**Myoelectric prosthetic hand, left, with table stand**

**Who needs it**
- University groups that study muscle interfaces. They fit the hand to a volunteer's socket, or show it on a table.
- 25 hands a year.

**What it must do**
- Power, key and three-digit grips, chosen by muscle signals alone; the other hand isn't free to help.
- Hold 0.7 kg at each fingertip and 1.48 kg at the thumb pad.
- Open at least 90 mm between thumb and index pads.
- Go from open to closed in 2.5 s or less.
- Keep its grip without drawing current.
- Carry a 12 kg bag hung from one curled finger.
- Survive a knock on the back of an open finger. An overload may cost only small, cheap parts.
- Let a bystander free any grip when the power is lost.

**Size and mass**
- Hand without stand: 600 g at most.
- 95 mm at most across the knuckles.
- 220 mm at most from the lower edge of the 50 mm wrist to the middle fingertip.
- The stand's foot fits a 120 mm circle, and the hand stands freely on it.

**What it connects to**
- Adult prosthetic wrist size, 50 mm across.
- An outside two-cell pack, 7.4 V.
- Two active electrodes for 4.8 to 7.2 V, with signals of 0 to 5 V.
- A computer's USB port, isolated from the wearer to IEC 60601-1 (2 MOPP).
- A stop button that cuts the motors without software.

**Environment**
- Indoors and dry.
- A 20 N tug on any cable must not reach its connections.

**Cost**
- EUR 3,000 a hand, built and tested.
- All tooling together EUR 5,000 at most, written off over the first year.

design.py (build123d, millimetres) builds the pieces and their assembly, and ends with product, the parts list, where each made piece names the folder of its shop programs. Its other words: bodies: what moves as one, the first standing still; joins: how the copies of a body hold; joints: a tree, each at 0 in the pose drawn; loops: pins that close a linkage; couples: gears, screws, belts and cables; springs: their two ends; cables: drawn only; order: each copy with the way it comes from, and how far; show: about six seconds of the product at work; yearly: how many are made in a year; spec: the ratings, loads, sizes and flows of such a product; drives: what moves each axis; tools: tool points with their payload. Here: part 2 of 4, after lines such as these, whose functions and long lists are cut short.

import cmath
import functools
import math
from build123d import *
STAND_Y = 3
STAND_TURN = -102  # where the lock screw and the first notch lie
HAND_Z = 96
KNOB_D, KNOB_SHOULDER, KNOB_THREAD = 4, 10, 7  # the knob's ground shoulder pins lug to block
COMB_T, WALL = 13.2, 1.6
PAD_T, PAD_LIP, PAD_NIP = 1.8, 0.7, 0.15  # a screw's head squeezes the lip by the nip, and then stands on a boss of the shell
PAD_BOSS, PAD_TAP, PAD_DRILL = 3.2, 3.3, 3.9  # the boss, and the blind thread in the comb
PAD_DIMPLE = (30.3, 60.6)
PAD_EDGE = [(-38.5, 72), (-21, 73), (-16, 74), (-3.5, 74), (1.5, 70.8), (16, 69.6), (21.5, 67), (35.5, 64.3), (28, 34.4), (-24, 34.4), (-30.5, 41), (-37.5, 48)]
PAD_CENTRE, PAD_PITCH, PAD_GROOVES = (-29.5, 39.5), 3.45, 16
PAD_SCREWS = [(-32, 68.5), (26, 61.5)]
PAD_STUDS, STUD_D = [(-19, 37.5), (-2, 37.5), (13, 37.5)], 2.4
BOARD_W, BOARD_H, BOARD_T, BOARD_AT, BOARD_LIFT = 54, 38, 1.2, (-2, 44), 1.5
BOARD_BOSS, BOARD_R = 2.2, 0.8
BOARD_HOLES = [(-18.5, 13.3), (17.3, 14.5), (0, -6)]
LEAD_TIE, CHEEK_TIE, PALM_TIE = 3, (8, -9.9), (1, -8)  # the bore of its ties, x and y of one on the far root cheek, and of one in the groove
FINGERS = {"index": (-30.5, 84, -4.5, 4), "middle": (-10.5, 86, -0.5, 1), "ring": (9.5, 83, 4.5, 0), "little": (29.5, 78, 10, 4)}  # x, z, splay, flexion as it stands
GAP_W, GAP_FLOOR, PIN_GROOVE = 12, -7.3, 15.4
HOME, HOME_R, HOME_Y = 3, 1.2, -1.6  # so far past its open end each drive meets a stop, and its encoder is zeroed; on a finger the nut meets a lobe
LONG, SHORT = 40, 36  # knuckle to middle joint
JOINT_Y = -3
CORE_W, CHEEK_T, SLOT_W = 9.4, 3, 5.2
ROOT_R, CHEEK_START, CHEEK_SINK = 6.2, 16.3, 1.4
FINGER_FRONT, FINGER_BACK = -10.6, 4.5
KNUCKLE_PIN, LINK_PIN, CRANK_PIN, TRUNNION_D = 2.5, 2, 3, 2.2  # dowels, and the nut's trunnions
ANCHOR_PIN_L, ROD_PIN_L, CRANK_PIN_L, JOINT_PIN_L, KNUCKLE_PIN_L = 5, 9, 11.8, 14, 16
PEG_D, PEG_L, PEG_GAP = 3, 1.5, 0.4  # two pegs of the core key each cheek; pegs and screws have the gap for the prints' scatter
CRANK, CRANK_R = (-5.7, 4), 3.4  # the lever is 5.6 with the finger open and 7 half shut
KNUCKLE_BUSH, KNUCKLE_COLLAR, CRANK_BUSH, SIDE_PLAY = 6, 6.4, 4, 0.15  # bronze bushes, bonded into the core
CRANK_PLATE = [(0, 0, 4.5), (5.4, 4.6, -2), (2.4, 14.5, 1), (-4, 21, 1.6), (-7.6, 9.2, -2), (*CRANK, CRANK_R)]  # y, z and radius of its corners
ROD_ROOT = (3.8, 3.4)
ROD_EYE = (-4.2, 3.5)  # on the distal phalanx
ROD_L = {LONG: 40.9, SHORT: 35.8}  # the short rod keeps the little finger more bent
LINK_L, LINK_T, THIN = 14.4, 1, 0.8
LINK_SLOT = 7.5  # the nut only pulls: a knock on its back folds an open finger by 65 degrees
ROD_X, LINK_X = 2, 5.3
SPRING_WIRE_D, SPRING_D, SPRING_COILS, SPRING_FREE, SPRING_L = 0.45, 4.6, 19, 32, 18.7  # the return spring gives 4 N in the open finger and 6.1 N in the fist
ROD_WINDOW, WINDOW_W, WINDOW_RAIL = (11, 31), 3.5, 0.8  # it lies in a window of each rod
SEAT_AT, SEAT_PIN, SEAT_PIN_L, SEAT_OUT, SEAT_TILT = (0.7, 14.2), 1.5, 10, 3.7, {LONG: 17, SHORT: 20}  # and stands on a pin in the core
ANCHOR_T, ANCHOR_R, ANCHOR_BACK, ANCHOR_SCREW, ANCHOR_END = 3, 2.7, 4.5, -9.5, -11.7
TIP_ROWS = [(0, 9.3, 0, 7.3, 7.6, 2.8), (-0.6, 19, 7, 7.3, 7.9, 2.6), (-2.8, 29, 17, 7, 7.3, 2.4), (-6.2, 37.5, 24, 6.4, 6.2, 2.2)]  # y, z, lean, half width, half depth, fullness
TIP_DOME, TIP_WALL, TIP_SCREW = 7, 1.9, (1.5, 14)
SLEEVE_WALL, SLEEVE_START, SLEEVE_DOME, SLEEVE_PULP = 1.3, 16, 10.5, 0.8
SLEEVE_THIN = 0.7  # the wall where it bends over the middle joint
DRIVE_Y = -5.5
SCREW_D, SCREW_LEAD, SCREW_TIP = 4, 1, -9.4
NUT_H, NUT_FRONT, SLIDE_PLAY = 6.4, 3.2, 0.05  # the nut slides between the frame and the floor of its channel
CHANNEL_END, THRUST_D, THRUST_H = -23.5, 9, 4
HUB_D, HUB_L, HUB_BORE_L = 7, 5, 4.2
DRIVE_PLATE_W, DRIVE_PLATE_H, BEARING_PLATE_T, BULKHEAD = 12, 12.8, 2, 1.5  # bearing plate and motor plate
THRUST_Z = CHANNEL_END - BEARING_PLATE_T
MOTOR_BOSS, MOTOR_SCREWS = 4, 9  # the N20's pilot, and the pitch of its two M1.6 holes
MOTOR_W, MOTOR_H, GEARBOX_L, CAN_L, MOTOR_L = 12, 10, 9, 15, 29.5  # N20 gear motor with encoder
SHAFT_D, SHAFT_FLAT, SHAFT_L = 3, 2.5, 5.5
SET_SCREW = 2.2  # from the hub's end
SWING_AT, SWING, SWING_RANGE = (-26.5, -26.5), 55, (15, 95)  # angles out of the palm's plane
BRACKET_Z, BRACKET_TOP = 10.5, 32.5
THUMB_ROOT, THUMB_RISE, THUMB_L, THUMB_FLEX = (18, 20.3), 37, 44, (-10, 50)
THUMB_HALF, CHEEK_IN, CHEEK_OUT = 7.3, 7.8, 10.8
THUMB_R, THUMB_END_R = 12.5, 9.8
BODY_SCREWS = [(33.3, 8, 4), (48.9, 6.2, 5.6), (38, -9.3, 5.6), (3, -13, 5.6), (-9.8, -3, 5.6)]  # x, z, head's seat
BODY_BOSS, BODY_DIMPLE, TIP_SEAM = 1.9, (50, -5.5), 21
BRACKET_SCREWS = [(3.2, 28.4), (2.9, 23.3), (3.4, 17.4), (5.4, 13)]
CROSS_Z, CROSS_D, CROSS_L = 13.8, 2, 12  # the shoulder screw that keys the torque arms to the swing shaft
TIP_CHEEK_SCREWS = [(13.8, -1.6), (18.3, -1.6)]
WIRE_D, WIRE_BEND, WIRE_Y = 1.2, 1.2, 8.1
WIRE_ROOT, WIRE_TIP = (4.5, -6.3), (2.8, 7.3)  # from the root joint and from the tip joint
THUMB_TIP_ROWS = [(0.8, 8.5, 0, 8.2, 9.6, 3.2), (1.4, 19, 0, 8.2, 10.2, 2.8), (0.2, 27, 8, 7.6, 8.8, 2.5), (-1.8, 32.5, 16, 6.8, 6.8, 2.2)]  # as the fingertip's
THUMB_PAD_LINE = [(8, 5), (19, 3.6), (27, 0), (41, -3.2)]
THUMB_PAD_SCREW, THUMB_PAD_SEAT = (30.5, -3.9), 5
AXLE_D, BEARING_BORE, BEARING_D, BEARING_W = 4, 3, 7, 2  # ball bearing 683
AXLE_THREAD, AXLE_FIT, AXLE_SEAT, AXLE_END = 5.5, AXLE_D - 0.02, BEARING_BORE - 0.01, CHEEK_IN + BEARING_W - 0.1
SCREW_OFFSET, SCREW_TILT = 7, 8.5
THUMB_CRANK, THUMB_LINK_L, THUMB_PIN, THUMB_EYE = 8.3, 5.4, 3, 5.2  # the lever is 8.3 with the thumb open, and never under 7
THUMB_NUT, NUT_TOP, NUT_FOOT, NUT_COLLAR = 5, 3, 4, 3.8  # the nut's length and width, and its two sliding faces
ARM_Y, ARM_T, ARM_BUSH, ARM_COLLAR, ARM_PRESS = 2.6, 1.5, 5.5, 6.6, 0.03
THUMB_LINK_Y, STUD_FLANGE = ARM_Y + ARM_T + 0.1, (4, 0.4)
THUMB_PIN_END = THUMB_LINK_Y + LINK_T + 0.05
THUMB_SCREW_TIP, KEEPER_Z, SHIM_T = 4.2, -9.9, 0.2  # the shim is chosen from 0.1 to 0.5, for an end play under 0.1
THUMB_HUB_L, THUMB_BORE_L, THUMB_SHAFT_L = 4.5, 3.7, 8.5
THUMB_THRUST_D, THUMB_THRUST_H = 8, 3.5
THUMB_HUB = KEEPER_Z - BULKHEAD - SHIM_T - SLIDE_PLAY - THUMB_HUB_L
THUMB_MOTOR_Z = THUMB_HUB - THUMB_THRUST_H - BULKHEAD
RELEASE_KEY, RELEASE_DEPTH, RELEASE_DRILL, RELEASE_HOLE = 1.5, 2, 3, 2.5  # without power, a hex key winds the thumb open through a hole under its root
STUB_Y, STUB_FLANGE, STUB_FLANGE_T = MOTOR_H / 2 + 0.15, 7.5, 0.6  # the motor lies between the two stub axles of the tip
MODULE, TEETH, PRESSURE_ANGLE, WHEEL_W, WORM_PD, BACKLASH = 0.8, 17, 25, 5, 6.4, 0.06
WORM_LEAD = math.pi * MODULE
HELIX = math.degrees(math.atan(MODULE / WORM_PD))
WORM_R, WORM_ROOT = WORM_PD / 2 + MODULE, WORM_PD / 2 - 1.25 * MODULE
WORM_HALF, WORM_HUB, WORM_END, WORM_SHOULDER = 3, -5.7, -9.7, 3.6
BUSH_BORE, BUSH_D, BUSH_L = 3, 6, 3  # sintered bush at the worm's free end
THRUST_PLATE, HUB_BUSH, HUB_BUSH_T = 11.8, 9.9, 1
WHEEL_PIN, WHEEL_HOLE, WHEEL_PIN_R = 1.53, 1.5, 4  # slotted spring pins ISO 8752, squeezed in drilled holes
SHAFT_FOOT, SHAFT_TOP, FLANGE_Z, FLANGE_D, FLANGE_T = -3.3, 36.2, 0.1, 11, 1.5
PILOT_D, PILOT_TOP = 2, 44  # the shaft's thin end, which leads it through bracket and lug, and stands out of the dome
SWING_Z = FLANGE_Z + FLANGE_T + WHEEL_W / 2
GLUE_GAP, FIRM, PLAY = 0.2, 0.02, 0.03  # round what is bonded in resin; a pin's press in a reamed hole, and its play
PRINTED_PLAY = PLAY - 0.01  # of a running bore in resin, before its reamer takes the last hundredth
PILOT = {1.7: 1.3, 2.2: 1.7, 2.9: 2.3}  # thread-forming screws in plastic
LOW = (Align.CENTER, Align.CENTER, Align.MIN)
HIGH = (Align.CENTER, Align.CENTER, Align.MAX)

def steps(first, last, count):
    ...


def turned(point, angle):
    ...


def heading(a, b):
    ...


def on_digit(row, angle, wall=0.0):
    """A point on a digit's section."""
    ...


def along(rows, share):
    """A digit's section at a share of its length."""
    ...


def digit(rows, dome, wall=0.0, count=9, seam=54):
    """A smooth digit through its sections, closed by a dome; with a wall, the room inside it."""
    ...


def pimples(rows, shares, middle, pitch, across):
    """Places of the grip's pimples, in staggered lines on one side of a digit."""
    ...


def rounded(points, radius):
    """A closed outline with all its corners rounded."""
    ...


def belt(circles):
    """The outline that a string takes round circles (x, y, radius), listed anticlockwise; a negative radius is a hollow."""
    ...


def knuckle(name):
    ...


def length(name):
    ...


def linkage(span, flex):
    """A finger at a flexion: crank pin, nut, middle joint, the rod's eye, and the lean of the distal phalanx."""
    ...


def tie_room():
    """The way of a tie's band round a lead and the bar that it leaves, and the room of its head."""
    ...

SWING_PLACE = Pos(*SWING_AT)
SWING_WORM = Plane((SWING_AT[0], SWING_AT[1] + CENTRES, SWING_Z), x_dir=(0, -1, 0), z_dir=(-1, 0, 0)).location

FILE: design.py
def pad_grooves():
    with BuildPart(mode=Mode.PRIVATE) as grooves:
        with BuildSketch(Plane.XZ):
            with Locations(*[((k + 0.7) * PAD_PITCH, PAD_T) for k in range(PAD_GROOVES)]):
                add(rounded([(-1.1, 0.2), (-0.3, -0.9), (0.3, -0.9), (1.1, 0.2)], 0))
        revolve(axis=Axis.Z)
    return grooves.part


def make_palm_pad():
    """Ribs in arcs about the root of the thumb."""
    with BuildPart() as pad:
        with BuildSketch():
            add(rounded(PAD_EDGE, 1.5))
        extrude(amount=PAD_T)
        with BuildPart(mode=Mode.SUBTRACT):  # the arcs stop short of the upper edge and of the screws
            with Locations(PAD_CENTRE):
                add(pad_grooves())
            with BuildSketch():
                add(rounded([(-42, 64.5), (-28, 64.5), (-26, 70), (-4, 71), (1, 68), (16, 66.5), (21.5, 63.5), (22.5, 58), (30, 55), (25, 30), (-42, 30)], 0))
            extrude(amount=PAD_T + 1, mode=Mode.INTERSECT)
        with Locations(*PAD_STUDS):
            Cylinder(STUD_D / 2 + 0.1, WALL - 0.1, align=HIGH)
        with Locations(*[(x, z, PAD_T) for x, z in PAD_SCREWS]):
            CounterBoreHole(PAD_BOSS / 2, 2.1, PAD_T - PAD_LIP - PAD_NIP)
        with Locations((*PAD_DIMPLE, PAD_T)):
            Hole(1, 0.6)
    return pad.part


# Fingers


def cheek_screws(span):
    return [(-7.7, 20.2), (1.7, span - 11.5)]


def cheek_pegs(span):
    return [(1.3, 20.5), (-5.6, span - 11)]


def seat_pin_place(span):
    """The inner end of the pin on which the return spring stands; it lies square to the rods."""
    return Pos(0, *SEAT_AT) * Rot(SEAT_TILT[span] - 90, 0, 0) * Pos(0, 0, SEAT_OUT - SEAT_PIN_L)


def crank_plate_outline(gap=0.0):
    return belt([(y, z, r + gap) for y, z, r in CRANK_PLATE])


def make_crank_plate():
    """Hard strip, bonded with epoxy into each flank of a core. It ties the crank to the knuckle, and carries the finger's bending up to the cheeks."""
    with BuildPart() as plate:
        with BuildSketch():
            add(crank_plate_outline())
            Circle((KNUCKLE_BUSH + PLAY) / 2, mode=Mode.SUBTRACT)
            with Locations(CRANK):
                Circle((CRANK_BUSH + PLAY) / 2, mode=Mode.SUBTRACT)
        extrude(amount=THIN)
    return plate.part


def make_proximal(span=LONG):
    """The core of a proximal phalanx: the nut's links pull on its crank, and the rods pass through it with the return spring."""
    ribs_end, flank = span - 11, GAP_FLOOR + 0.4
    with BuildPart() as core:
        with BuildSketch(Plane.YZ):
            add(belt([(0, 0, ROOT_R), (flank + 1, 8.5, 1), (*CRANK, CRANK_R)]))
            with Locations(turned((HOME_Y, linkage(span, -HOME)[1][1] + NUT_H / 2 + HOME_R), HOME)):
                Circle(HOME_R)
            add(rounded([(0, 0), (FINGER_BACK, 3), (FINGER_BACK, span - 7.4), (-1, span - 7.4), (-6.5, ribs_end + 1), (FINGER_FRONT, ribs_end), (FINGER_FRONT, 19), (flank, 15), (flank, CRANK[1])], 0))
        extrude(amount=CORE_W / 2, both=True)
        with BuildSketch(Plane.YZ):  # grip ribs
            with Locations(*[(FINGER_FRONT, 19.9 + 1.6 * k) for k in range(int((ribs_end - 19.2) / 1.6))], *[(flank, 9.4 + 1.6 * k) for k in range(4)], (-8.1, 16.3), (-9.5, 17.8)):
                Circle(0.45)
        extrude(amount=CORE_W / 2, both=True, mode=Mode.SUBTRACT)
        with Locations(*[(x, FINGER_FRONT, 15) for x in steps(-2.7, 2.7, 4)]):  # grooves along the finger cut the upper ribs into studs
            Cylinder(0.45, span, align=LOW, mode=Mode.SUBTRACT)
        with BuildSketch(Plane.YZ):
            with Locations(*cheek_pegs(span)):
                Circle(PEG_D / 2)
        extrude(amount=CORE_W / 2 + PEG_L, both=True)
        chamfer(core.edges().group_by(Axis.X)[0] + core.edges().group_by(Axis.X)[-1], 0.3)
        with BuildSketch(Plane.YZ):  # the rods' channel
            add(rounded([(-8, -8), (8, -8), (8, 12.8), (3.95, 12.8), (-1.8, span - 7), (-9.2, span - 7), (-5.7, 20), (-1.5, 4), (-3.8, 0.4), (-8, 0.4)], 0))
        extrude(amount=SLOT_W / 2, both=True, mode=Mode.SUBTRACT)
        for side in (-1, 1):  # seats of the crank plates
            with BuildSketch(Plane.YZ.offset(side * CORE_W / 2)):
                add(crank_plate_outline(PEG_GAP / 2))
                with Locations(CRANK):
                    Circle(CRANK_R + 1.3)
            extrude(amount=-side * (THIN + GLUE_GAP / 2), mode=Mode.SUBTRACT)
        with Locations(seat_pin_place(span)):
            Cylinder((SEAT_PIN + GLUE_GAP / 2) / 2, SEAT_PIN_L + 1, align=LOW, mode=Mode.SUBTRACT)
        with Locations(Plane.YZ):
            Hole((KNUCKLE_BUSH + PRINTED_PLAY) / 2)
            with Locations(CRANK):
                Hole((CRANK_BUSH + PRINTED_PLAY) / 2)
            with Locations(*cheek_screws(span)):
                Hole(PILOT[1.7] / 2)
    return core.part


def stepped(rows, bore=0.0, lead_in=0.15):
    """A turned piece that stands on z = 0; each row is a diameter and the height at which it ends."""
    with BuildPart(mode=Mode.PRIVATE) as piece:
        for d, end in rows:
            Cylinder(d / 2, end, align=LOW)
        chamfer(piece.edges().group_by(Axis.Z)[-1], lead_in)
        if bore:
            Hole(bore / 2)
    return piece.part


BUSH_FACE, BUSH_FIT, CRANK_FIT = GAP_W / 2 - SIDE_PLAY, KNUCKLE_PIN + PLAY, CRANK_PIN + PLAY
KNUCKLE_BUSH_ROWS = [(KNUCKLE_COLLAR, BUSH_FACE - CORE_W / 2), (KNUCKLE_BUSH - 0.01, BUSH_FACE - SLOT_W / 2)]
CRANK_BUSH_ROWS = [(CRANK_BUSH - 0.01, CORE_W)]


def make_knuckle_bush():
    """Two turn on the greased knuckle pin, and their collars guide the finger between the posts. They are bonded in with the pin through both."""
    with BuildPart() as bush:
        add(stepped(KNUCKLE_BUSH_ROWS, BUSH_FIT))
    return bush.part


def make_crank_bush():
    """The crank pin turns in it, and shears off at its ends."""
    with BuildPart() as bush:
        add(stepped(CRANK_BUSH_ROWS, CRANK_FIT))
    return bush.part


def make_short_proximal():
    return make_proximal(SHORT)


def make_outer_cheek(span=LONG):
    """A side plate. Epoxy fills the gaps round the core's pegs and the middle joint's pin, so that neither has play; a finger is changed as one unit."""
    with BuildPart() as cheek:
        with BuildSketch(Plane.YZ.offset(CORE_W / 2)):
            add(belt([(FINGER_BACK - 3, CHEEK_START + 3, 3), (JOINT_Y, span, FINGER_BACK - JOINT_Y - 0.2), (FINGER_FRONT + 4.3, CHEEK_START + 4, 4)]))
        extrude(amount=CHEEK_T)
        fillet(cheek.faces().sort_by(Axis.X)[-1].edges(), 1.8)
        with Locations(Plane.YZ.offset(CORE_W / 2 + CHEEK_T)):
            with Locations(*cheek_screws(span)):
                CounterBoreHole((1.7 + PEG_GAP) / 2, (3.2 + PEG_GAP) / 2, CHEEK_SINK)
        with Locations(Plane.YZ.offset(CORE_W / 2)):
            with Locations((JOINT_Y, span)):
                Cylinder((KNUCKLE_PIN + GLUE_GAP) / 2, (JOINT_PIN_L - CORE_W) / 2 + 0.05, align=LOW, mode=Mode.SUBTRACT)
            with Locations(*cheek_pegs(span)):
                Cylinder((PEG_D + PEG_GAP) / 2, PEG_L + 0.2, align=LOW, mode=Mode.SUBTRACT)
    return cheek.part


def make_inner_cheek(span=LONG):
    with BuildPart() as cheek:
        add(mirror(make_outer_cheek(span), about=Plane.YZ, mode=Mode.PRIVATE))
    return cheek.part


def make_short_outer_cheek():
    return make_outer_cheek(SHORT)


def make_short_inner_cheek():
    return make_inner_cheek(SHORT)


def make_distal():
    """The bone of a fingertip, which the rods bend as the knuckle turns."""
    half = CORE_W / 2 - 0.15
    with BuildPart() as distal:
        add(digit(TIP_ROWS, TIP_DOME, TIP_WALL))
        with BuildSketch(Plane.YZ):
            add(belt([(0, 0, 6.9), (5.9, TIP_ROWS[0][1], 0), (-5.9, TIP_ROWS[0][1], 0), (*ROD_EYE, 2.6)]))
        extrude(amount=half, both=True)
        for x in (-ROD_X, ROD_X):  # slots of the two rods
            with BuildSketch(Plane.YZ.offset(x)):
                add(rounded([(-9, 7), (-9, -8), (8, -8), (8, -2.6), (0, -2.4), (-1.6, -1.8), (-1.95, 0), (-1.95, 1), (-1.2, 2.4), (-1.2, 7)], 0))
            extrude(amount=THIN / 2 + 0.15, both=True, mode=Mode.SUBTRACT)
        with BuildSketch(Plane.YZ):  # room for the end of the return spring
            add(rounded([(-8, 0), (-2.4, -0.9), (1.2, -8), (-8, -8)], 0))
        extrude(amount=ROD_X, both=True, mode=Mode.SUBTRACT)
        with Locations(Plane.YZ):
            Hole((KNUCKLE_PIN + PRINTED_PLAY) / 2)
            with Locations(ROD_EYE):
                Hole((LINK_PIN - PLAY) / 2)  # reamed to its pin's press
            with Locations(TIP_SCREW):
                Hole(PILOT[1.7] / 2)
    return distal.part


TIP_SEAT = 5.9


def fingertip_skin():
    with BuildPart(mode=Mode.PRIVATE) as skin:
        add(digit(TIP_ROWS, TIP_DOME))
        with Locations(*pimples(TIP_ROWS, steps(0.05, 0.98, 15), 270, 15, 7)):
            Sphere(0.62)
    return skin.part


def fingertip_room():
    return digit(TIP_ROWS, TIP_DOME, TIP_WALL)


def fingertip_hole():
    with BuildPart(mode=Mode.PRIVATE) as hole:
        with Locations(Plane.YZ.offset(TIP_SEAT) * Pos(*TIP_SCREW)):
            Cylinder(1.7, 3, align=LOW)
            Cylinder(0.9, 2, align=HIGH)
    return hole.part


def make_fingertip():
    """The grey cap, with pimples on its gripping side."""
    with BuildPart() as tip:
        add(fingertip_skin())
        add(fingertip_room(), mode=Mode.SUBTRACT)
        add(fingertip_hole(), mode=Mode.SUBTRACT)
    return tip.part


def sleeve_rows(name, pulp=0.0):
    """A sleeve follows the proximal phalanx, then the fingertip as the finger stands."""
    flex = FINGERS[name][3]
    bend = linkage(LONG, flex)[4] - flex
    rows = [(-3.1, SLEEVE_START, 0, 9.2, 9.4, 3.3), (-3.1, 27, 0, 9.2, 9.3, 3.3), (JOINT_Y, LONG - 1, bend / 2, 9.3, 9.4, 3.1)]
    for y, z, lean, half_w, half_d, fullness in TIP_ROWS[1:]:
        dy, dz = turned((y - pulp, z), bend)
        rows.append((JOINT_Y + dy, LONG + dz, lean + bend, half_w + SLEEVE_WALL - 0.1 + pulp / 2, half_d + SLEEVE_WALL - 0.1 + pulp, fullness))
    return rows


def sleeve_skin(name):
    rows = sleeve_rows(name, SLEEVE_PULP)
    with BuildPart(mode=Mode.PRIVATE) as skin:
        add(digit(rows, SLEEVE_DOME, count=14))
        for share in (0.25, 0.31, 0.66):  # skin creases
            path = Edge.make_spline([on_digit(along(rows, share), a, -0.35 - 0.5 * (abs(a - 270) / 75) ** 4) for a in steps(195, 345, 11)])
            add(Solid.sweep(Face(Wire.make_circle(0.6, Plane(path @ 0, z_dir=path % 0))), path), mode=Mode.SUBTRACT)
    return skin.part


def sleeve_room(name):
    more = SLEEVE_WALL - SLEEVE_THIN
    rows = [(*r[:3], r[3] + more, r[4] + more, r[5]) if k in (1, 2) else r for k, r in enumerate(sleeve_rows(name))]
    return digit(rows, SLEEVE_DOME, SLEEVE_WALL, count=14)


def make_sleeve(name):
    """A skin-coloured cover of soft silicone, Shore 10 A, that is stretched over the fingertip."""
    with BuildPart() as sleeve:
        add(sleeve_skin(name))
        add(sleeve_room(name), mode=Mode.SUBTRACT)
    return sleeve.part


def make_index_sleeve():
    return make_sleeve("index")


def make_middle_sleeve():
    return make_sleeve("middle")


RUNNING, CROSS_FIT = LINK_PIN + 0.02, CROSS_D + 0.01


def flat_link(span, width, thick, eyes):
    """A flat link; each of its two eyes has an outside diameter and a bore."""
    with BuildPart(mode=Mode.PRIVATE) as link:
        with BuildSketch() as flat:
            with Locations((span / 2, 0)):
                Rectangle(span, width)
            for x, (outside, _) in zip((0, span), eyes):
                with Locations((x, 0)):
                    Circle(outside / 2)
            fillet([v for v in flat.vertices() if abs(abs(v.Y) - width / 2) < 0.01], 2)
            for x, (_, bore) in zip((0, span), eyes):
                with Locations((x, 0)):
                    Circle(bore / 2, mode=Mode.SUBTRACT)
        extrude(amount=thick)
    return link.part


LINK_EYES, LINK_W = [(5.2, CRANK_PIN - FIRM), (5, TRUNNION_D + 0.2)], 4.2


def make_link():
    """Two are pressed onto the crank pin, and so hold the nut between them. The nut's trunnions pull at the end of their slots."""
    with BuildPart() as link:
        add(flat_link(LINK_L, LINK_W, LINK_T, LINK_EYES))
        with BuildSketch():
            with Locations((LINK_L - LINK_SLOT / 2, 0)):
                SlotCenterToCenter(LINK_SLOT, LINK_EYES[1][1])
        extrude(amount=LINK_T, mode=Mode.SUBTRACT)
    return link.part


def make_rod(span=LONG):
    """It curls the distal phalanx, and the upper end of its window presses the return spring as the finger shuts."""
    (start, end), side = ROD_WINDOW, WINDOW_W / 2 + WINDOW_RAIL
    with BuildPart() as rod:
        add(flat_link(ROD_L[span], 2, THIN, [(4, RUNNING)] * 2))
        with BuildSketch():
            edge = [(start - 3.3, 1), (start - 0.5, side), (end + 0.5, side), (end + 3.3, 1)]
            add(rounded([(x, -y) for x, y in edge] + edge[::-1], 0))
        extrude(amount=THIN)
        with BuildSketch():
            with Locations(((start + end) / 2, 0)):
                RectangleRounded(end - start, WINDOW_W, 0.2)
        extrude(amount=THIN, mode=Mode.SUBTRACT)
    return rod.part


def make_return_spring():
    """Opens the finger as far as the nut lets it, and keeps the screw on its thrust bearing. The four edges of the rods' windows cage it from end to end."""
    with BuildPart() as spring:
        Cylinder(SPRING_D / 2, SPRING_L, align=LOW)
        Hole(SPRING_D / 2 - SPRING_WIRE_D)
    return spring.part


def make_short_rod():
    return make_rod(SHORT)


def make_rod_anchor():
    """Stands on the knuckle pin and holds the fixed end of the rods."""
    with BuildPart() as anchor:
        with BuildSketch():
            add(belt([(0, 0, ANCHOR_R), (0.5, -4.5, -0.6), (1.3, ANCHOR_END + 0.5, 0.5), (ANCHOR_BACK - 0.5, ANCHOR_END + 0.5, 0.5), (ANCHOR_BACK + 1, -2, -1), (*ROD_ROOT, 2.1)]))
        extrude(amount=ANCHOR_T)
        Hole((KNUCKLE_PIN + PLAY) / 2)
        with Locations(ROD_ROOT):
            Hole((LINK_PIN - FIRM) / 2)
        with Locations(Plane.YZ * Pos(ANCHOR_SCREW, ANCHOR_T / 2)):
            Hole(0.8)
    return anchor.part


def hub_holes(depth=HUB_BORE_L):
    """The bore for a motor's shaft, and the set screw that bears on its flat; the hub's end is at z = 0."""
    with BuildPart(mode=Mode.PRIVATE) as holes:
        Cylinder(SHAFT_D / 2, depth, align=LOW)
        with Locations(Plane.YZ * Pos(0, SET_SCREW)):
            Cylinder(1, HUB_D, align=LOW)
    return holes.part


SCREW_L = SCREW_TIP - THRUST_Z + THRUST_H + HUB_L
SCREW_THREAD = SCREW_TIP - CHANNEL_END


def screw_on_hub(long, hub, bore):
    with BuildPart(mode=Mode.PRIVATE) as screw:
        Cylinder(HUB_D / 2, hub, align=LOW)
        Cylinder(SCREW_D / 2, long, align=LOW)
        chamfer(screw.edges().group_by(Axis.Z)[-1], 0.5)
        chamfer(screw.edges().group_by(Axis.Z)[0], 0.3)
        add(hub_holes(bore), mode=Mode.SUBTRACT)
    return screw.part


def make_lead_screw():
    """A greased thread of 4 x 1, which locks itself. It runs in the bearing plate and its guided nut, and its hub passes the pull to the thrust bearing:
    240 N from the motor, and 1200 N from outside before the crank pin shears."""
    with BuildPart() as screw:
        add(screw_on_hub(SCREW_L, HUB_L, HUB_BORE_L))
    return screw.part


NUT_L, NUT_BACK = GAP_W - 0.4, -DRIVE_Y - SLIDE_PLAY


def nut_outline():
    return rounded([(-NUT_FRONT, -NUT_H / 2), (NUT_BACK, -NUT_H / 2), (NUT_BACK, NUT_H / 2), (-NUT_FRONT, NUT_H / 2)], 0.5)


def make_drive_nut():
    """A sliding block with a trunnion for each link; frame and comb take the links' side force from it."""
    with BuildPart() as nut:
        with BuildSketch():
            add(nut_outline())
        extrude(amount=CORE_W / 2, both=True)
        Cylinder(TRUNNION_D / 2, NUT_L)
        with Locations(Plane.XZ):
            Hole(SCREW_D / 2)
    return nut.part


def bronze_plate(width, high, thick, bore):
    """Its corners are cut off, to lead it into its seat."""
    with BuildPart(mode=Mode.PRIVATE) as plate:
        with BuildSketch() as outline:
            Rectangle(width, high)
            chamfer(outline.vertices(), 0.6)
            Circle(bore / 2, mode=Mode.SUBTRACT)
        extrude(amount=thick)
    return plate.part


def make_bearing_plate():
    """The lead screw's radial bearing, and the seat of its thrust bearing."""
    with BuildPart() as plate:
        add(bronze_plate(DRIVE_PLATE_W, DRIVE_PLATE_H, BEARING_PLATE_T, SCREW_D + PLAY))
    return plate.part


MOTOR_HOLES, MOTOR_HOLE, MOTOR_SINK = [(0, s * MOTOR_SCREWS / 2) for s in (-1, 1)], 1.8, 3.2


def make_motor_plate():
    """A motor is screwed to it. In a finger it stops the screw's hub if the nut is pushed; in the thumb it is the seat of the thrust bearing."""
    with BuildPart() as plate:
        add(bronze_plate(DRIVE_PLATE_W, DRIVE_PLATE_H, BULKHEAD, MOTOR_BOSS + PLAY))
        with Locations(*[(*p, BULKHEAD) for p in MOTOR_HOLES]):
            CounterSinkHole(MOTOR_HOLE / 2, MOTOR_SINK / 2, BULKHEAD, 90)
    return plate.part


# Thumb

THUMB_DRIVE = Rot(0, -SCREW_TILT, 0) * Plane((0, 0, -SCREW_OFFSET), x_dir=(0, 0, 1), z_dir=(-1, 0, 0)).location
WIRE_HOOK = tuple(a + b for a, b in zip(THUMB_ROOT, turned(WIRE_ROOT, THUMB_RISE)))
WIRE_END = (THUMB_L + WIRE_TIP[0], WIRE_TIP[1])
WIRE_L, WIRE_RISE = math.dist(WIRE_ROOT, WIRE_END), heading(WIRE_ROOT, WIRE_END)


def thumb_outline():
    return belt([(0, 0, THUMB_R), (0, -1, 12.1), (20, -2.3, 10), (THUMB_L, 0, THUMB_END_R), (31, 22.3, -12)])


def on_screw(x, z):
    """A point of the drive's middle plane, in the thumb."""
    return turned((-z, x - SCREW_OFFSET), SCREW_TILT)


def in_bracket(point, flex=0):
    return tuple(a + b for a, b in zip(THUMB_ROOT, turned(point, THUMB_RISE + flex)))


def thumb_linkage(flex):
    """The thumb's drive at a flexion: x and z of the crank's studs, which stand still with the bracket, and of the nut."""
    x, z = turned((-THUMB_CRANK, 0), -flex)
    return (SCREW_OFFSET + x, z), (0, z - math.sqrt(THUMB_LINK_L**2 - (SCREW_OFFSET + x) ** 2))

def drive_boxes():
    """Height, width, from and to of the seats of thrust plate, motor plate and motor."""
    return [(THRUST_PLATE + 0.1, HUB_BUSH + 0.1, KEEPER_Z - BULKHEAD - 0.05, KEEPER_Z), (DRIVE_PLATE_H + 0.1, DRIVE_PLATE_W + 0.1, THUMB_MOTOR_Z, THUMB_MOTOR_Z + BULKHEAD + 0.1),
            (MOTOR_W + 0.1, MOTOR_H + 0.1, THUMB_MOTOR_Z - GEARBOX_L - CAN_L - 2.5, THUMB_MOTOR_Z)]


def drive_rounds():
    """Radius, from and to of the rooms of encoder magnet, thrust bearing and hub, the screw's tip, and the key."""
    return [(4.1, THUMB_MOTOR_Z - MOTOR_L - 0.3, THUMB_MOTOR_Z), (THUMB_THRUST_D / 2 + 0.15, THUMB_MOTOR_Z, KEEPER_Z - BULKHEAD), (SCREW_D / 2 + 0.3, KEEPER_Z, THUMB_SCREW_TIP + 0.5),
            (RELEASE_HOLE / 2, THUMB_SCREW_TIP, THUMB_R)]


def nut_way(play):
    end = thumb_linkage(THUMB_FLEX[1])[1][1] + THUMB_NUT / 2 + 0.3
    return rounded([on_screw(x, z) for x, z in ((-NUT_FOOT - play, end), (-NUT_FOOT - play, KEEPER_Z), (NUT_TOP + play, KEEPER_Z), (NUT_TOP + play, end))], 0)


def thumb_window():
    """The room that the drive takes in the thumb's middle plane; its edges guide the nut."""
    with BuildSketch(mode=Mode.PRIVATE) as window:
        add(nut_way(0.1))
        for r, a, b in drive_rounds() + [(high / 2, a, b) for high, _, a, b in drive_boxes()]:
            add(rounded([on_screw(-r, b), on_screw(-r, a), on_screw(r, a), on_screw(r, b)], 0))
    return window.sketch


def link_room():
    """The room that the crank's lobes and the links sweep."""
    eyes = [thumb_linkage(flex)[0] for flex in steps(THUMB_FLEX[1] + 2, 0, 6)] + [thumb_linkage(0)[1]]
    with BuildSketch(mode=Mode.PRIVATE) as room:
        add(belt([(*on_screw(*eye), THUMB_EYE / 2 + 0.25) for eye in eyes]))
        add(nut_way(0.15))
    return room.sketch


LEAD_WAY = [(20, 4.4), (29, 4.4), (29, 2.5), (45, 5), (45, 7.3), (36, 6), (20, 6)]
LEAD_EXIT, LEAD_PORT = (16.8, 5.2), (9.6, 3.4)  # it passes a JST SH plug of 9 x 2.8
THUMB_TIE = (25.3, -2, LEAD_EXIT[1])  # a tie on the lead lies in a pocket, and can't pass the way on either side of it


def thumb_half(side):
    """Half of the thumb's body; side 1 looks toward the little finger when the thumb is opposed."""
    face = lambda y: Plane.XZ.offset(-side * y)
    with BuildPart(mode=Mode.PRIVATE) as half:
        with BuildSketch(face(THIN / 2)):
            add(thumb_outline())
        extrude(amount=-side * (THUMB_HALF - THIN / 2))
        fillet(half.faces().sort_by(Axis.Y)[-1 if side > 0 else 0].edges(), 2.8)
        for x in steps(11, 29, 11):  # grip ribs
            top = THUMB_R - (THUMB_R - 10.3) * x / 30
            with BuildSketch(Plane.YZ.offset(x)):
                with Locations((0, 3 + x / 14)):
                    Rectangle(20, 15, align=(Align.CENTER, Align.MIN))
                RectangleRounded(2 * THUMB_HALF - 0.9, 2 * top - 1, 2.4, mode=Mode.SUBTRACT)
            extrude(amount=0.8, mode=Mode.SUBTRACT)
        for x, z, seat in BODY_SCREWS[2:4]:  # bosses on the underside
            with Locations(face(THIN / 2) * Pos(x, z)):
                Cylinder(BODY_BOSS, seat - THIN / 2, align=HIGH if side > 0 else LOW)
        with BuildSketch(face(0)):  # the torque arms sweep in a slot, and meet its end at the thumb's home
            for flex in (THUMB_FLEX[0] - HOME, THUMB_FLEX[1] + 3):
                with Locations(Rot(0, 0, -THUMB_RISE - flex) * Pos(-THUMB_ROOT[0], -THUMB_ROOT[1])):
                    add(arm_outline())
            with Locations((-1.2, -0.4)):
                Circle(ARM_R + 1.7)
            add(rounded([(0, 0), turned((5, 0), 10), turned((20, 0), 50), (0, 22), turned((22, 0), 135), turned((20, 0), 160)], 0))
        extrude(amount=-side * (ARM_Y + ARM_T + 0.2), mode=Mode.SUBTRACT)
        with BuildSketch(face(0)):
            add(link_room())
            Circle(SCREW_OFFSET - THUMB_EYE / 2 - 0.2, mode=Mode.SUBTRACT)
        extrude(amount=-side * (THUMB_PIN_END + 0.15), mode=Mode.SUBTRACT)
        for high, wide, a, b in drive_boxes():
            with Locations(THUMB_DRIVE * Pos(0, 0, a)):
                Box(high, wide, b - a, align=LOW, mode=Mode.SUBTRACT)
        for r, a, b in drive_rounds():
            with Locations(THUMB_DRIVE * Pos(0, 0, a)):
                Cylinder(r, b - a, align=LOW, mode=Mode.SUBTRACT)
        with Locations(face(0) * Pos(THUMB_L, 0)):  # seat of a stub axle's flange
            Cylinder((STUB_FLANGE + GLUE_GAP) / 2, 2 * (STUB_Y + STUB_FLANGE_T), mode=Mode.SUBTRACT)
        if side < 0:
            with BuildSketch(face(0)):
                add(rounded(LEAD_WAY, 0))
            extrude(amount=3.6, mode=Mode.SUBTRACT)
            with Locations(face(0) * Pos(THUMB_TIE[0], THUMB_TIE[2] - 0.7)):
                Box(3.7, 5.1, 5.8, align=LOW, mode=Mode.SUBTRACT)
            with BuildSketch(face(0)):
                with Locations(LEAD_EXIT):
                    RectangleRounded(*LEAD_PORT, 0.6)
            extrude(amount=THUMB_HALF, mode=Mode.SUBTRACT)
        with Locations(face(THUMB_HALF)):
            with Locations((0, 0), (THUMB_L, 0)):
                Hole((AXLE_D + PRINTED_PLAY) / 2)
            with Locations(BODY_DIMPLE):
                Cylinder(1.2, 2, mode=Mode.SUBTRACT)
            for x, z, seat in BODY_SCREWS:
                with Locations((x, z)):
                    Hole(0.95 if side > 0 else PILOT[1.7] / 2)
                    if side > 0:
                        Cylinder(1.7, 2 * (THUMB_HALF - seat), mode=Mode.SUBTRACT)
    return half.part


def make_thumb_shell():
    with BuildPart() as shell:
        add(thumb_half(1))
    return shell.part


def make_thumb_case():
    with BuildPart() as case:
        add(thumb_half(-1))
    return case.part


def make_thumb_spine():
    """The steel plate between the halves of the thumb's body. It sits on the root axle, and guides the nut."""
    with BuildPart() as spine:
        with BuildSketch():
            add(thumb_outline())
            with Locations(*[screw[:2] for screw in BODY_SCREWS[2:4]]):
                Circle(BODY_BOSS)
            add(thumb_window(), mode=Mode.SUBTRACT)
            Circle((AXLE_D + PLAY) / 2, mode=Mode.SUBTRACT)
            with Locations(*[screw[:2] for screw in BODY_SCREWS]):
                Circle(0.95, mode=Mode.SUBTRACT)
        extrude(amount=THIN)
    return spine.part


def make_thrust_plate():
    """One takes the thrust of the swing's worm, 80 N from its motor. The other keeps the thumb's screw in while the thumb opens, or is pushed shut."""
    with BuildPart() as plate:
        add(bronze_plate(THRUST_PLATE, HUB_BUSH, BULKHEAD, MOTOR_BOSS + 0.2))
    return plate.part


def make_hub_bush():
    """Carries the worm's hub, so that the gearbox takes no side force."""
    with BuildPart() as bush:
        add(bronze_plate(HUB_BUSH, HUB_BUSH, HUB_BUSH_T, HUB_D + PLAY))
    return bush.part


THUMB_SCREW_L, THUMB_THREAD = THUMB_SCREW_TIP - THUMB_HUB, THUMB_SCREW_TIP - KEEPER_Z


def make_thumb_lead_screw():
    """As a finger's, with a hexagon socket in its tip. The rated grip pushes its hub on the thrust bearing with 205 N, for which the gearbox gives 0.095 N m."""
    with BuildPart() as screw:
        add(screw_on_hub(THUMB_SCREW_L, THUMB_HUB_L, THUMB_BORE_L))
        with Locations((0, 0, THUMB_SCREW_L)):
            Hole(RELEASE_KEY / 2, RELEASE_DRILL)
        with BuildSketch(Plane.XY.offset(THUMB_SCREW_L)):
            RegularPolygon((RELEASE_KEY + PLAY) / 2, 6, major_radius=False)
        extrude(amount=-RELEASE_DEPTH, mode=Mode.SUBTRACT)
    return screw.part


def thumb_nut_outline():
    return rounded([(-NUT_FOOT, -THUMB_NUT / 2), (NUT_TOP, -THUMB_NUT / 2), (NUT_TOP, THUMB_NUT / 2), (-NUT_FOOT, THUMB_NUT / 2)], 0.5)


def make_thumb_nut():
    """Slides between the torque arms, and pushes on their crank through a link on each trunnion."""
    with BuildPart() as nut:
        with BuildSketch():
            add(thumb_nut_outline())
        extrude(amount=THUMB_NUT / 2, both=True)
        Cylinder(NUT_COLLAR / 2, 2 * (ARM_Y + ARM_T))
        Cylinder(THUMB_PIN / 2, 2 * THUMB_PIN_END)
        with Locations(Plane.XZ):
            Hole(SCREW_D / 2)
    return nut.part


def make_thumb_link():
    with BuildPart() as link:
        with BuildSketch():
            with Locations((THUMB_LINK_L / 2, 0)):
                SlotCenterToCenter(THUMB_LINK_L, THUMB_EYE)
            with Locations((0, 0), (THUMB_LINK_L, 0)):
                Circle((THUMB_PIN + PLAY) / 2, mode=Mode.SUBTRACT)
        extrude(amount=LINK_T)
    return link.part


ARM_BUSH_Y, STUD_Y = THIN / 2 + SLIDE_PLAY, ARM_Y - STUD_FLANGE[1]
ARM_BUSH_ROWS = [(ARM_COLLAR, ARM_Y - ARM_BUSH_Y), (ARM_BUSH, ARM_Y + ARM_T - ARM_BUSH_Y)]
CRANK_STUD_ROWS = [STUD_FLANGE, (THUMB_PIN, THUMB_PIN_END - STUD_Y)]
TIP_AXLE_ROWS = [(STUB_FLANGE, STUB_FLANGE_T), (AXLE_FIT, CHEEK_IN - STUB_Y), (AXLE_SEAT, AXLE_END - STUB_Y)]


def make_arm_bush():
    """Is pressed into a torque arm; the root axle turns in it under the screw's thrust."""
    with BuildPart() as bush:
        add(stepped(ARM_BUSH_ROWS, AXLE_D + PLAY))
    return bush.part


def make_crank_stud():
    """Is pressed into a torque arm's lobe, and carries a link; the screw passes between the two studs."""
    with BuildPart() as stud:
        add(stepped(CRANK_STUD_ROWS))
    return stud.part


def make_tip_axle():
    """A stub that is bonded into a half of the body from inside, and carries a bearing of the tip."""
    with BuildPart() as axle:
        add(stepped(TIP_AXLE_ROWS, 2))
    return axle.part


ARM_TAIL, ARM_R = (-3, CROSS_Z - 2.5, 26), 4.7  # back, bottom, top; round the axle
ARM_CRANK = in_bracket(on_screw(*thumb_linkage(0)[0]))


def arm_outline():
    x, z = THUMB_ROOT
    back, bottom, top = ARM_TAIL
    trunnion = in_bracket(on_screw(*thumb_linkage(THUMB_FLEX[1])[1]), THUMB_FLEX[1])
    return belt([(back + 1, bottom + 1, 1), (3, bottom + 1, 1), (8, z - 6, -2), (*ARM_CRANK, THUMB_EYE / 2), (*trunnion, -NUT_COLLAR / 2 - 0.3), (x, z, ARM_R), (8, z + 5.5, -2),
                 (3, top - 1, 1), (back + 1, top - 1, 1)])


def make_torque_arm():
    """Two of these stand fast in the bracket; their lobes are the crank against which the thumb's screw works."""
    with BuildPart() as arm:
        with BuildSketch():
            add(arm_outline())
            for at, d in (((0, CROSS_Z), CROSS_FIT), (THUMB_ROOT, ARM_BUSH - ARM_PRESS), (ARM_CRANK, THUMB_PIN - ARM_PRESS)):
                with Locations(at):
                    Circle(d / 2, mode=Mode.SUBTRACT)
        extrude(amount=ARM_T)
    return arm.part


def make_thumb_bracket():
    """Turns with the swing shaft, and carries the root cheeks."""
    back, bottom, top = ARM_TAIL
    with BuildPart() as block:
        with BuildSketch(Plane.XY.offset(BRACKET_Z)) as plan:
            with Locations((-4.8, 0)):
                Rectangle(12.3, 2 * CHEEK_IN, align=(Align.MIN, Align.CENTER))
            fillet(plan.vertices().group_by(Axis.X)[0], 3.2)
        extrude(amount=BRACKET_TOP - BRACKET_Z)
        with Locations(Plane.XZ * Pos(*THUMB_ROOT)):
            Hole(THUMB_R + 0.4)
        with BuildSketch(Plane.XZ):  # room for the thumb when it is closed
            with Locations(Pos(*THUMB_ROOT) * Rot(0, 0, THUMB_RISE + THUMB_FLEX[1] - 3)):
                Rectangle(20, THUMB_R + 0.4, align=Align.MIN)
        extrude(amount=CHEEK_IN, both=True, mode=Mode.SUBTRACT)
        with Locations(*[(back, s * (ARM_Y + ARM_T / 2), bottom - 0.05) for s in (-1, 1)]):  # pockets of the torque arms
            Box(12, ARM_T + 0.1, top - bottom + 0.1, align=(Align.MIN, Align.CENTER, Align.MIN), mode=Mode.SUBTRACT)
        with Locations((0, 0, bottom - 0.05)):
            Box(3, 2 * ARM_Y, top - bottom + 0.1, align=LOW, mode=Mode.SUBTRACT)
        Cylinder((AXLE_D + PRINTED_PLAY) / 2, BRACKET_TOP, align=LOW, mode=Mode.SUBTRACT)
        for side in (-1, 1):
            with Locations(Plane.XZ.offset(side * CHEEK_IN)):
                with Locations(*BRACKET_SCREWS):
                    Cylinder(PILOT[1.7] / 2, 8, mode=Mode.SUBTRACT)
        with Locations(Plane.XZ.reverse().offset(CHEEK_IN) * Pos(0, -CROSS_Z)):
            CounterBoreHole(PILOT[1.7] / 2, CROSS_D / 2 + 0.1, CROSS_L + 0.2, 2 * CHEEK_IN)
    return block.part


def thumb_cheek(outline, pivot, screws, hook, wire_room, side):
    """A cheek carries a bearing and one hook of a wire, which runs in a recess on its inside."""
    face = lambda y: Plane.XZ.offset(-side * y)
    with BuildPart(mode=Mode.PRIVATE) as cheek:
        with BuildSketch(face(CHEEK_IN)):
            add(outline)
        extrude(amount=-side * (CHEEK_OUT - CHEEK_IN))
        fillet(cheek.faces().sort_by(Axis.Y)[-1 if side > 0 else 0].edges(), 1)
        with BuildSketch(face(CHEEK_IN)):
            add(rounded(wire_room, 0))
            with Locations(pivot):
                Circle(BEARING_D / 2 + 0.85, mode=Mode.SUBTRACT)
            with Locations(hook):
                Circle(2.2)
        extrude(amount=-side * 1.4, mode=Mode.SUBTRACT)
        with Locations(face(CHEEK_IN) * Pos(*pivot)):
            Cylinder((BEARING_D + GLUE_GAP) / 2, 2 * BEARING_W, mode=Mode.SUBTRACT)
        with Locations(face(CHEEK_OUT)):
            with Locations(pivot):
                Hole(BEARING_D / 2 - 0.4)
            with Locations(hook):
                Hole(WIRE_D / 2 + 0.1)
            with Locations(*screws):
                Hole(0.95)
                Cylinder(1.7, 2 * CHEEK_SINK, mode=Mode.SUBTRACT)
    return cheek.part


def root_outline():
    x, z = THUMB_ROOT
    return belt([(0.2, BRACKET_TOP - 1.3, 1.3), (1.9, 17.2, 1.3), (1.5, 14.2, -1), (4, BRACKET_Z + 1.3, 1.3), (23.5, BRACKET_Z + 6, 6), (x - 1, z, 12.2)])


def root_cheek(side):
    return thumb_cheek(root_outline(), THUMB_ROOT, BRACKET_SCREWS, WIRE_HOOK, [(WIRE_HOOK[0] + 1, WIRE_HOOK[1] - 2), (36, 26), (30, 38), (19, 38), (WIRE_HOOK[0] - 2.2, WIRE_HOOK[1])], side)


def tip_cheek(side):
    outline = belt([(-0.5, -0.3, 6.6), (19, -1.6, 4.6), (11.5, 8, -3.5), (1.5, 5.2, 4.8)])
    return thumb_cheek(outline, (0, 0), TIP_CHEEK_SCREWS, WIRE_TIP, [(WIRE_TIP[0] + 1, WIRE_TIP[1] - 1.5), (4, 13), (-12, 14), (-12, -1)], side)


def make_root_cheek():
    with BuildPart() as cheek:
        add(root_cheek(1))
    return cheek.part


CHEEK_TIE_PLACE = Plane((*CHEEK_TIE, BRACKET_TOP), x_dir=(0, 0, 1), z_dir=(1, 0, 0)).location


def make_far_root_cheek():
    """The thumb's lead is tied to its upper edge, between the loops for root and swing."""
    with BuildPart() as cheek:
        add(root_cheek(-1))
        with Locations(CHEEK_TIE_PLACE):
            add(tie_room(), mode=Mode.SUBTRACT)
    return cheek.part


def make_tip_cheek():
    with BuildPart() as cheek:
        add(tip_cheek(1))
    return cheek.part


def make_far_tip_cheek():
    with BuildPart() as cheek:
        add(tip_cheek(-1))
    return cheek.part


THUMB_DIGIT = Plane((0, 0, 0), x_dir=(0, 1, 0), z_dir=(1, 0, 0)).location
THUMB_DOME = 6.5


def thumb_pad_side():
    with BuildPart(mode=Mode.PRIVATE) as side:
        with BuildSketch(Plane.XZ):
            add(rounded([*THUMB_PAD_LINE, (41, 20), (8, 20)], 0))
        extrude(amount=12, both=True)
    return side.part


def thumb_pad_key():
    """A tongue of the pad lies in the tip, and one screw passes through both."""
    with BuildPart(mode=Mode.PRIVATE) as key:
        with BuildSketch(Plane.XZ):
            add(rounded([(21.5, 4), (23, -3), (29, -6.2), (33.3, -6.2), (33.8, 0)], 0))
        extrude(amount=1.5, both=True)
    return key.part


def make_thumb_tip():
    """The last link of the thumb, under its pad."""
    with BuildPart() as tip:
        with Locations(THUMB_DIGIT):
            add(digit(THUMB_TIP_ROWS, THUMB_DOME, seam=288))
        Box(100, 2 * CHEEK_IN, 50, mode=Mode.INTERSECT)  # flats for the cheeks
        add(thumb_pad_side(), mode=Mode.SUBTRACT)
        add(thumb_pad_key(), mode=Mode.SUBTRACT)
        with BuildPart(mode=Mode.SUBTRACT):  # a seam across the underside
            with Locations((TIP_SEAM, 0, -6)):
                Box(0.6, 20, 6, align=HIGH)
            with Locations(THUMB_DIGIT):
                add(digit(THUMB_TIP_ROWS, THUMB_DOME, 0.4, seam=90), mode=Mode.SUBTRACT)
        with Locations(Plane.XZ):
            Hole(THUMB_END_R + 0.5)
            with Locations(*TIP_CHEEK_SCREWS):
                Hole(PILOT[1.7] / 2)
            with Locations(THUMB_PAD_SCREW):
                Hole(PILOT[1.7] / 2)
        with Locations(Plane.XZ.reverse().offset(9) * Pos(THUMB_PAD_SCREW[0], -THUMB_PAD_SCREW[1])):
            CounterBoreHole(0.95, 1.7, 9 - THUMB_PAD_SEAT, 8)
    return tip.part


def make_thumb_pad():
    """The grey, pimpled gripping face of the thumb."""
    with BuildPart() as pad:
        with Locations(THUMB_DIGIT):
            add(digit(THUMB_TIP_ROWS, THUMB_DOME, seam=288))
        add(thumb_pad_side(), mode=Mode.INTERSECT)
        with Locations(Plane.XZ):
            Hole(THUMB_END_R + 1.6)
        with Locations(*[THUMB_DIGIT * p for p in pimples(THUMB_TIP_ROWS, steps(0.16, 0.99, 12), 90, 14, 9)]):
            Sphere(0.68)
        add(thumb_pad_key())
        with Locations(Plane.XZ * Pos(*THUMB_PAD_SCREW)):
            Hole(0.85, 2)
    return pad.part


WIRE_LEG = CHEEK_OUT - WIRE_Y


def make_thumb_wire():
    """Hard-drawn wire; it bends the tip joint as the root turns."""
    with BuildPart() as wire:
        with BuildLine() as path:
            FilletPolyline((0, WIRE_LEG), (0, 0), (WIRE_L, 0), (WIRE_L, WIRE_LEG), radius=WIRE_BEND)
        with BuildSketch(Plane.XZ.offset(-WIRE_LEG)):
            Circle(WIRE_D / 2)
        sweep(path=path.line)
    return wire.part


def make_thumb_axle():
    """Passes through the root of the body; a bearing sits on each end."""
    with BuildPart() as axle:
        Cylinder(AXLE_FIT / 2, 2 * CHEEK_IN)
        Cylinder(AXLE_SEAT / 2, 2 * AXLE_END)
        chamfer(axle.edges().group_by(Axis.Z)[0] + axle.edges().group_by(Axis.Z)[-1], 0.15)
        with Locations((0, 0, AXLE_END - AXLE_THREAD / 2), (0, 0, AXLE_THREAD / 2 - AXLE_END)):
            Cylinder(1, AXLE_THREAD, mode=Mode.SUBTRACT)
    return axle.part


def groove_width(radius):
    return WORM_LEAD / 2 + 2 * (radius - WORM_PD / 2) * math.tan(math.radians(PRESSURE_ANGLE))


WORM_NECK, WORM_JOURNAL, WORM_TOP = 4.3, BUSH_BORE - PLAY, WORM_SHOULDER + BUSH_L - 0.2


def make_worm():
    """One start, greased. With the friction of its plain bearings it locks itself. Its hub takes the motor's shaft."""
    with BuildPart(mode=Mode.PRIVATE) as turn:
        with BuildLine() as helix:
            Helix(WORM_LEAD, WORM_LEAD, WORM_PD / 2)
        with BuildSketch(Plane.XZ):
            add(rounded([(r, s * groove_width(r) / 2) for r, s in ((WORM_ROOT, -1), (WORM_R + 0.1, -1), (WORM_R + 0.1, 1), (WORM_ROOT, 1))], 0))
        sweep(path=helix.line, is_frenet=True)
    with BuildPart() as worm:
        with Locations(Rot(0, 0, 90)):
            Cylinder(WORM_R, 2 * WORM_HALF)
        for k in range(-2, 2):
            with Locations((0, 0, k * WORM_LEAD)):
                add(turn.part, mode=Mode.SUBTRACT)
        for r, a, b in ((WORM_NECK / 2, WORM_HUB, -WORM_HALF), (HUB_D / 2, WORM_END, WORM_HUB), (WORM_NECK / 2, WORM_HALF, WORM_SHOULDER), (WORM_JOURNAL / 2, WORM_SHOULDER, WORM_TOP)):
            with Locations((0, 0, a)):
                Cylinder(r, b - a, align=LOW)
        chamfer(worm.edges().group_by(Axis.Z)[0], 0.3)
        chamfer(worm.edges().group_by(Axis.Z)[-1], 0.2)
        with Locations((0, 0, WORM_END)):
            add(hub_holes(), mode=Mode.SUBTRACT)
    return worm.part


def make_worm_wheel():
    """Its teeth slant at the worm's lead angle, and the worm beds into them when it is run in; two pins carry its torque.
    It only sets the swing, with 37 N on a tooth at the rated torque; the grip acts square to it."""
    pitch = MODULE * TEETH / 2
    base, root, tip = pitch * math.cos(math.radians(PRESSURE_ANGLE)), pitch - 1.25 * MODULE, pitch + MODULE
    involute = lambda r: math.tan(math.acos(min(base / r, 1))) - math.acos(min(base / r, 1))
    flank = lambda r: math.degrees((WORM_LEAD / 2 - BACKLASH) / (2 * pitch) + involute(pitch) - involute(r))
    twist = math.degrees(WHEEL_W / 2 * math.tan(math.radians(HELIX)) / pitch)
    with BuildPart() as wheel:
        for side in (-1, 1):
            with BuildSketch(Plane.XY.offset(side * WHEEL_W / 2)):
                with BuildLine():
                    for k in range(TEETH):
                        at = lambda r, s, n=k: turned((r, 0), 360 * n / TEETH + side * twist + s * flank(r))
                        ThreePointArc(at(root, -1), at(pitch, -1), at(tip, -1))
                        Line(at(tip, -1), at(tip, 1))
                        ThreePointArc(at(tip, 1), at(pitch, 1), at(root, 1))
                        Line(at(root, 1), at(root, -1, k + 1))
                make_face()
        loft(ruled=True)
        Hole(AXLE_D / 2)
        with PolarLocations(WHEEL_PIN_R, 2):
            Hole(WHEEL_HOLE / 2)
    return wheel.part


SWING_SHAFT_D = AXLE_D - 0.02


def make_swing_shaft():
    """Of tempered bar. Its flange is pinned to the wheel, and a fitted shoulder screw keys the torque arms to it."""
    with BuildPart() as shaft:
        with Locations((0, 0, SHAFT_FOOT)):
            Cylinder(SWING_SHAFT_D / 2, SHAFT_TOP - SHAFT_FOOT, align=LOW)
        chamfer(shaft.edges().filter_by(GeomType.CIRCLE), 0.3)
        Cylinder(PILOT_D / 2, PILOT_TOP, align=LOW)
        chamfer(shaft.edges().group_by(Axis.Z)[-1], 0.3)
        with Locations((0, 0, FLANGE_Z)):
            Cylinder(FLANGE_D / 2, FLANGE_T, align=LOW)
        with PolarLocations(WHEEL_PIN_R, 2, start_angle=-90 - SWING):
            Cylinder(WHEEL_HOLE / 2, SWING_Z, align=LOW, mode=Mode.SUBTRACT)
        with Locations(Plane.XZ * Pos(0, CROSS_Z)):
            Hole(CROSS_FIT / 2)
    return shaft.part


def make_main_board():
    with BuildPart() as board:
        with BuildSketch():
            RectangleRounded(BOARD_W, BOARD_H, BOARD_R)
            with Locations(*BOARD_HOLES):
                Circle(1.1, mode=Mode.SUBTRACT)
        extrude(amount=BOARD_T)
    return board.part


# Bought parts


def pan_screw(d, long, head, high, point=0.0):
    """Pan head with a cross recess; a thread-forming screw has a point."""
    with BuildPart() as screw:
        with BuildSketch(Plane.XZ):
            with BuildLine():
                Polyline((head / 2, 0.45 * high), (head / 2, 0), (d / 2, 0), (d / 2, (point or 0.12 * d) - long), (0.1 * d if point else 0.38 * d, -long), (0, -long), (0, high), (0.3 * head, high))
                ThreePointArc((0.3 * head, high), (0.43 * head, 0.79 * high), (head / 2, 0.45 * high))
            make_face()
        revolve(axis=Axis.Z)
        with BuildSketch(Plane.XY.offset(high)):
            Rectangle(0.55 * head, 0.13 * head)
            Rectangle(0.13 * head, 0.55 * head)
        extrude(amount=-0.6 * high, mode=Mode.SUBTRACT)
    return screw.part


def countersunk_screw(d, long, head):
    with BuildPart() as screw:
        Cone(d / 2, head / 2, (head - d) / 2, align=HIGH)
        Cylinder(d / 2, long, align=HIGH)
        with BuildSketch():
            RegularPolygon(d / 3, 6, major_radius=False)
        extrude(amount=-0.44 * d, mode=Mode.SUBTRACT)
    return screw.part


def set_screw():
    with BuildPart() as screw:
        Cylinder(1, 2, align=HIGH)
        chamfer(screw.edges().group_by(Axis.Z)[0], 0.24)
        with BuildSketch():
            RegularPolygon(0.45, 6, major_radius=False)
        extrude(amount=-0.8, mode=Mode.SUBTRACT)
    return screw.part


def dowel(d, long):
    with BuildPart() as pin:
        Cylinder(d / 2, long, align=LOW)
        chamfer(pin.edges().filter_by(GeomType.CIRCLE), d / 10)
    return pin.part


def spring_pin(d, long):
    with BuildPart() as pin:
        Cylinder(d / 2, long, align=LOW)
        chamfer(pin.edges().filter_by(GeomType.CIRCLE), d / 10)
        Cylinder(0.3 * d, long, align=LOW, mode=Mode.SUBTRACT)
        Box(d, d / 10, long, align=(Align.MIN, Align.CENTER, Align.MIN), mode=Mode.SUBTRACT)
    return pin.part


def tube(bore, outside, long, z=0.0):
    with BuildPart() as ring:
        with Locations((0, 0, z)):
            Cylinder(outside / 2, long, align=LOW)
            Cylinder(bore / 2, long, align=LOW, mode=Mode.SUBTRACT)
    return ring.part


def thrust_race(bore, outside, high):
    """Shaft washer, cage and balls of a thrust bearing."""
    with BuildPart() as race:
        add(tube(bore, outside - 0.2, 0.3 * high))
        add(tube(bore + 0.6, outside - 0.8, 0.4 * high - 0.05, 0.3 * high))
    return race.part


def thrust_washer(bore, outside, high):
    """Its housing washer."""
    return tube(bore + 0.2, outside, 0.3 * high, 0.7 * high)


def make_lock_knob():
    with BuildPart() as knob:
        Cylinder(3.2, 4, align=LOW)
        fillet(knob.edges().group_by(Axis.Z)[-1], 1.2)
        Cylinder(KNOB_D / 2, KNOB_SHOULDER, align=HIGH)
        chamfer(knob.edges().group_by(Axis.Z)[0], 0.3)
        Cylinder(1.5, KNOB_SHOULDER + KNOB_THREAD, align=HIGH)
    return knob.part


def make_cross_screw():
    """Its thin threaded end leads the ground shoulder through the holes."""
    with BuildPart() as screw:
        Cylinder(1.75, 1.5, align=LOW)
        Cylinder((CROSS_D - 0.01) / 2, CROSS_L, align=HIGH)
        chamfer(screw.edges().group_by(Axis.Z)[0] + screw.edges().group_by(Axis.Z)[-1], 0.15)
        Cylinder(0.8, CROSS_L + 3, align=HIGH)
        with BuildSketch(Plane.XY.offset(1.5)):
            RegularPolygon(0.75, 6, major_radius=False)
        extrude(amount=-1, mode=Mode.SUBTRACT)
    return screw.part


def make_motor():
    """The fixed part of an N20 gear motor; its front face is at z = 0. A pocket holds it by its gearbox."""
    with BuildPart() as motor:
        Box(MOTOR_W, MOTOR_H, 1.5, align=HIGH)  # plates and posts of the gearbox
        with Locations((0, 0, 1 - GEARBOX_L)):
            Box(MOTOR_W, MOTOR_H, 1, align=HIGH)
        with Locations((MOTOR_W / 2 - 1.1, 1.1 - MOTOR_H / 2, -0.5), (1.1 - MOTOR_W / 2, MOTOR_H / 2 - 1.1, -0.5)):
            Cylinder(1, GEARBOX_L - 1, align=HIGH)
        with Locations((-1.8, -1.8, 0.8 - GEARBOX_L)):
            Cylinder(2.9, 3.2, align=LOW)
        Cylinder(MOTOR_BOSS / 2, 0.8, align=LOW)
        with GridLocations(MOTOR_SCREWS, 0, 2, 1):
            Cylinder(0.8, 1.5, align=HIGH, mode=Mode.SUBTRACT)
        Cylinder(SHAFT_D / 2 + 0.03, 4, mode=Mode.SUBTRACT)
        with BuildSketch(Plane.XY.offset(-GEARBOX_L)):
            Circle(MOTOR_W / 2)
            Rectangle(MOTOR_W + 1, MOTOR_H, mode=Mode.INTERSECT)
        extrude(amount=-CAN_L)
        with Locations((0, 0, -GEARBOX_L - CAN_L)):  # rear bearing, encoder board and magnet
            Cylinder(2.5, 3, align=HIGH)
            with Locations((0, 0, -1)):
                Box(MOTOR_W, MOTOR_H, 1, align=HIGH)
        with Locations((0, 0, -MOTOR_L)):
            Cylinder(3.8, 2.5, align=LOW)
    return motor.part


def make_motor_shaft(long=SHAFT_L):
    with BuildPart() as shaft:
        with Locations((0, 0, -4.5)):
            Cylinder(SHAFT_D / 2, long + 4.5, align=LOW)
            Cylinder(3.3, 2.8, align=LOW)  # last gear
        with Locations((SHAFT_FLAT - SHAFT_D / 2, 0, 1)):
            Box(SHAFT_D, SHAFT_D, long, align=(Align.MIN, Align.CENTER, Align.MIN), mode=Mode.SUBTRACT)
    return shaft.part


def cable_tie(d):
    """Drawn tight round a cable, with its tail cut off."""
    with BuildPart() as tie:
        Cylinder(d / 2 + 0.8, 1.8)
        with Locations((d / 2 + 1.6, 0)):
            Box(2.8, 3.3, 3.3)
        Hole(d / 2)
    return tie.part


def make_button():
    with BuildPart() as button:
        Box(15, 14, 1.2, align=LOW)  # its own small board
        Box(12, 12, 4.7, align=LOW)
        with Locations((0, 0, 4.7)):
            Cylinder(3.4, 2.5, align=LOW)
            with GridLocations(9.2, 9.2, 2, 2):
                Cylinder(0.8, 0.3, align=LOW)
    return button.part


def make_plug(ways, pitch, long, high):
    """A crimp housing with its keying ribs; the wires enter at x = 0."""
    wide = (ways + 1) * pitch
    with BuildPart() as plug:
        Box(long, wide, high, align=(Align.MIN, Align.CENTER, Align.MIN))
        with Locations(*[(0, s * (wide / 2 - pitch / 2), high) for s in (-1, 1)]):
            Box(0.7 * long, 0.6, 0.7, align=(Align.MIN, Align.CENTER, Align.MIN))
        with Locations((long, 0, high / 2)):
            with GridLocations(0, pitch, 1, ways):
                Box(long, pitch / 2, pitch / 2, mode=Mode.SUBTRACT)
    return plug.part


def make_usb_plug():
    with BuildPart() as plug:
        Box(45, 18, 9, align=(Align.MIN, Align.CENTER, Align.MIN))
        fillet(plug.edges().filter_by(Axis.X), 2)
        with Locations((45, 0, 4.5)):
            Box(12, 12, 4.5, align=(Align.MIN, Align.CENTER, Align.CENTER))  # USB-A shell
    return plug.part


# Places

HAND = Pos(0, 0, HAND_Z)
STAND = Pos(0, STAND_Y, 0) * Rot(0, 0, STAND_TURN)
KNUCKLE = {n: HAND * knuckle(n) for n in FINGERS}
POSE = {n: linkage(length(n), FINGERS[n][3]) for n in FINGERS}
PROXIMAL = {n: KNUCKLE[n] * Rot(FINGERS[n][3], 0, 0) for n in FINGERS}
DISTAL = {n: KNUCKLE[n] * Pos(0, *POSE[n][2]) * Rot(POSE[n][4], 0, 0) for n in FINGERS}
DRIVE = {n: KNUCKLE[n] * Pos(0, DRIVE_Y, 0) for n in FINGERS}
THREE = list(FINGERS)[:3]  # these share their phalanges and rods
BRACKET = HAND * SWING_PLACE * Rot(0, 0, 180 + SWING)
THUMB = BRACKET * Pos(THUMB_ROOT[0], 0, THUMB_ROOT[1]) * Rot(0, -THUMB_RISE, 0)
THUMB_TIP = THUMB * Pos(THUMB_L, 0, 0)
THUMB_SCREW, THUMB_POSE = THUMB * THUMB_DRIVE, thumb_linkage(0)
WORM = HAND * SWING_WORM
WHEEL = HAND * SWING_PLACE * Pos(0, 0, SWING_Z) * Rot(0, 0, 90)
HUBS = [DRIVE[n] * Pos(0, 0, THRUST_Z - THRUST_H - HUB_L) for n in FINGERS] + [THUMB_SCREW * Pos(0, 0, THUMB_HUB), WORM * Pos(0, 0, WORM_END)]
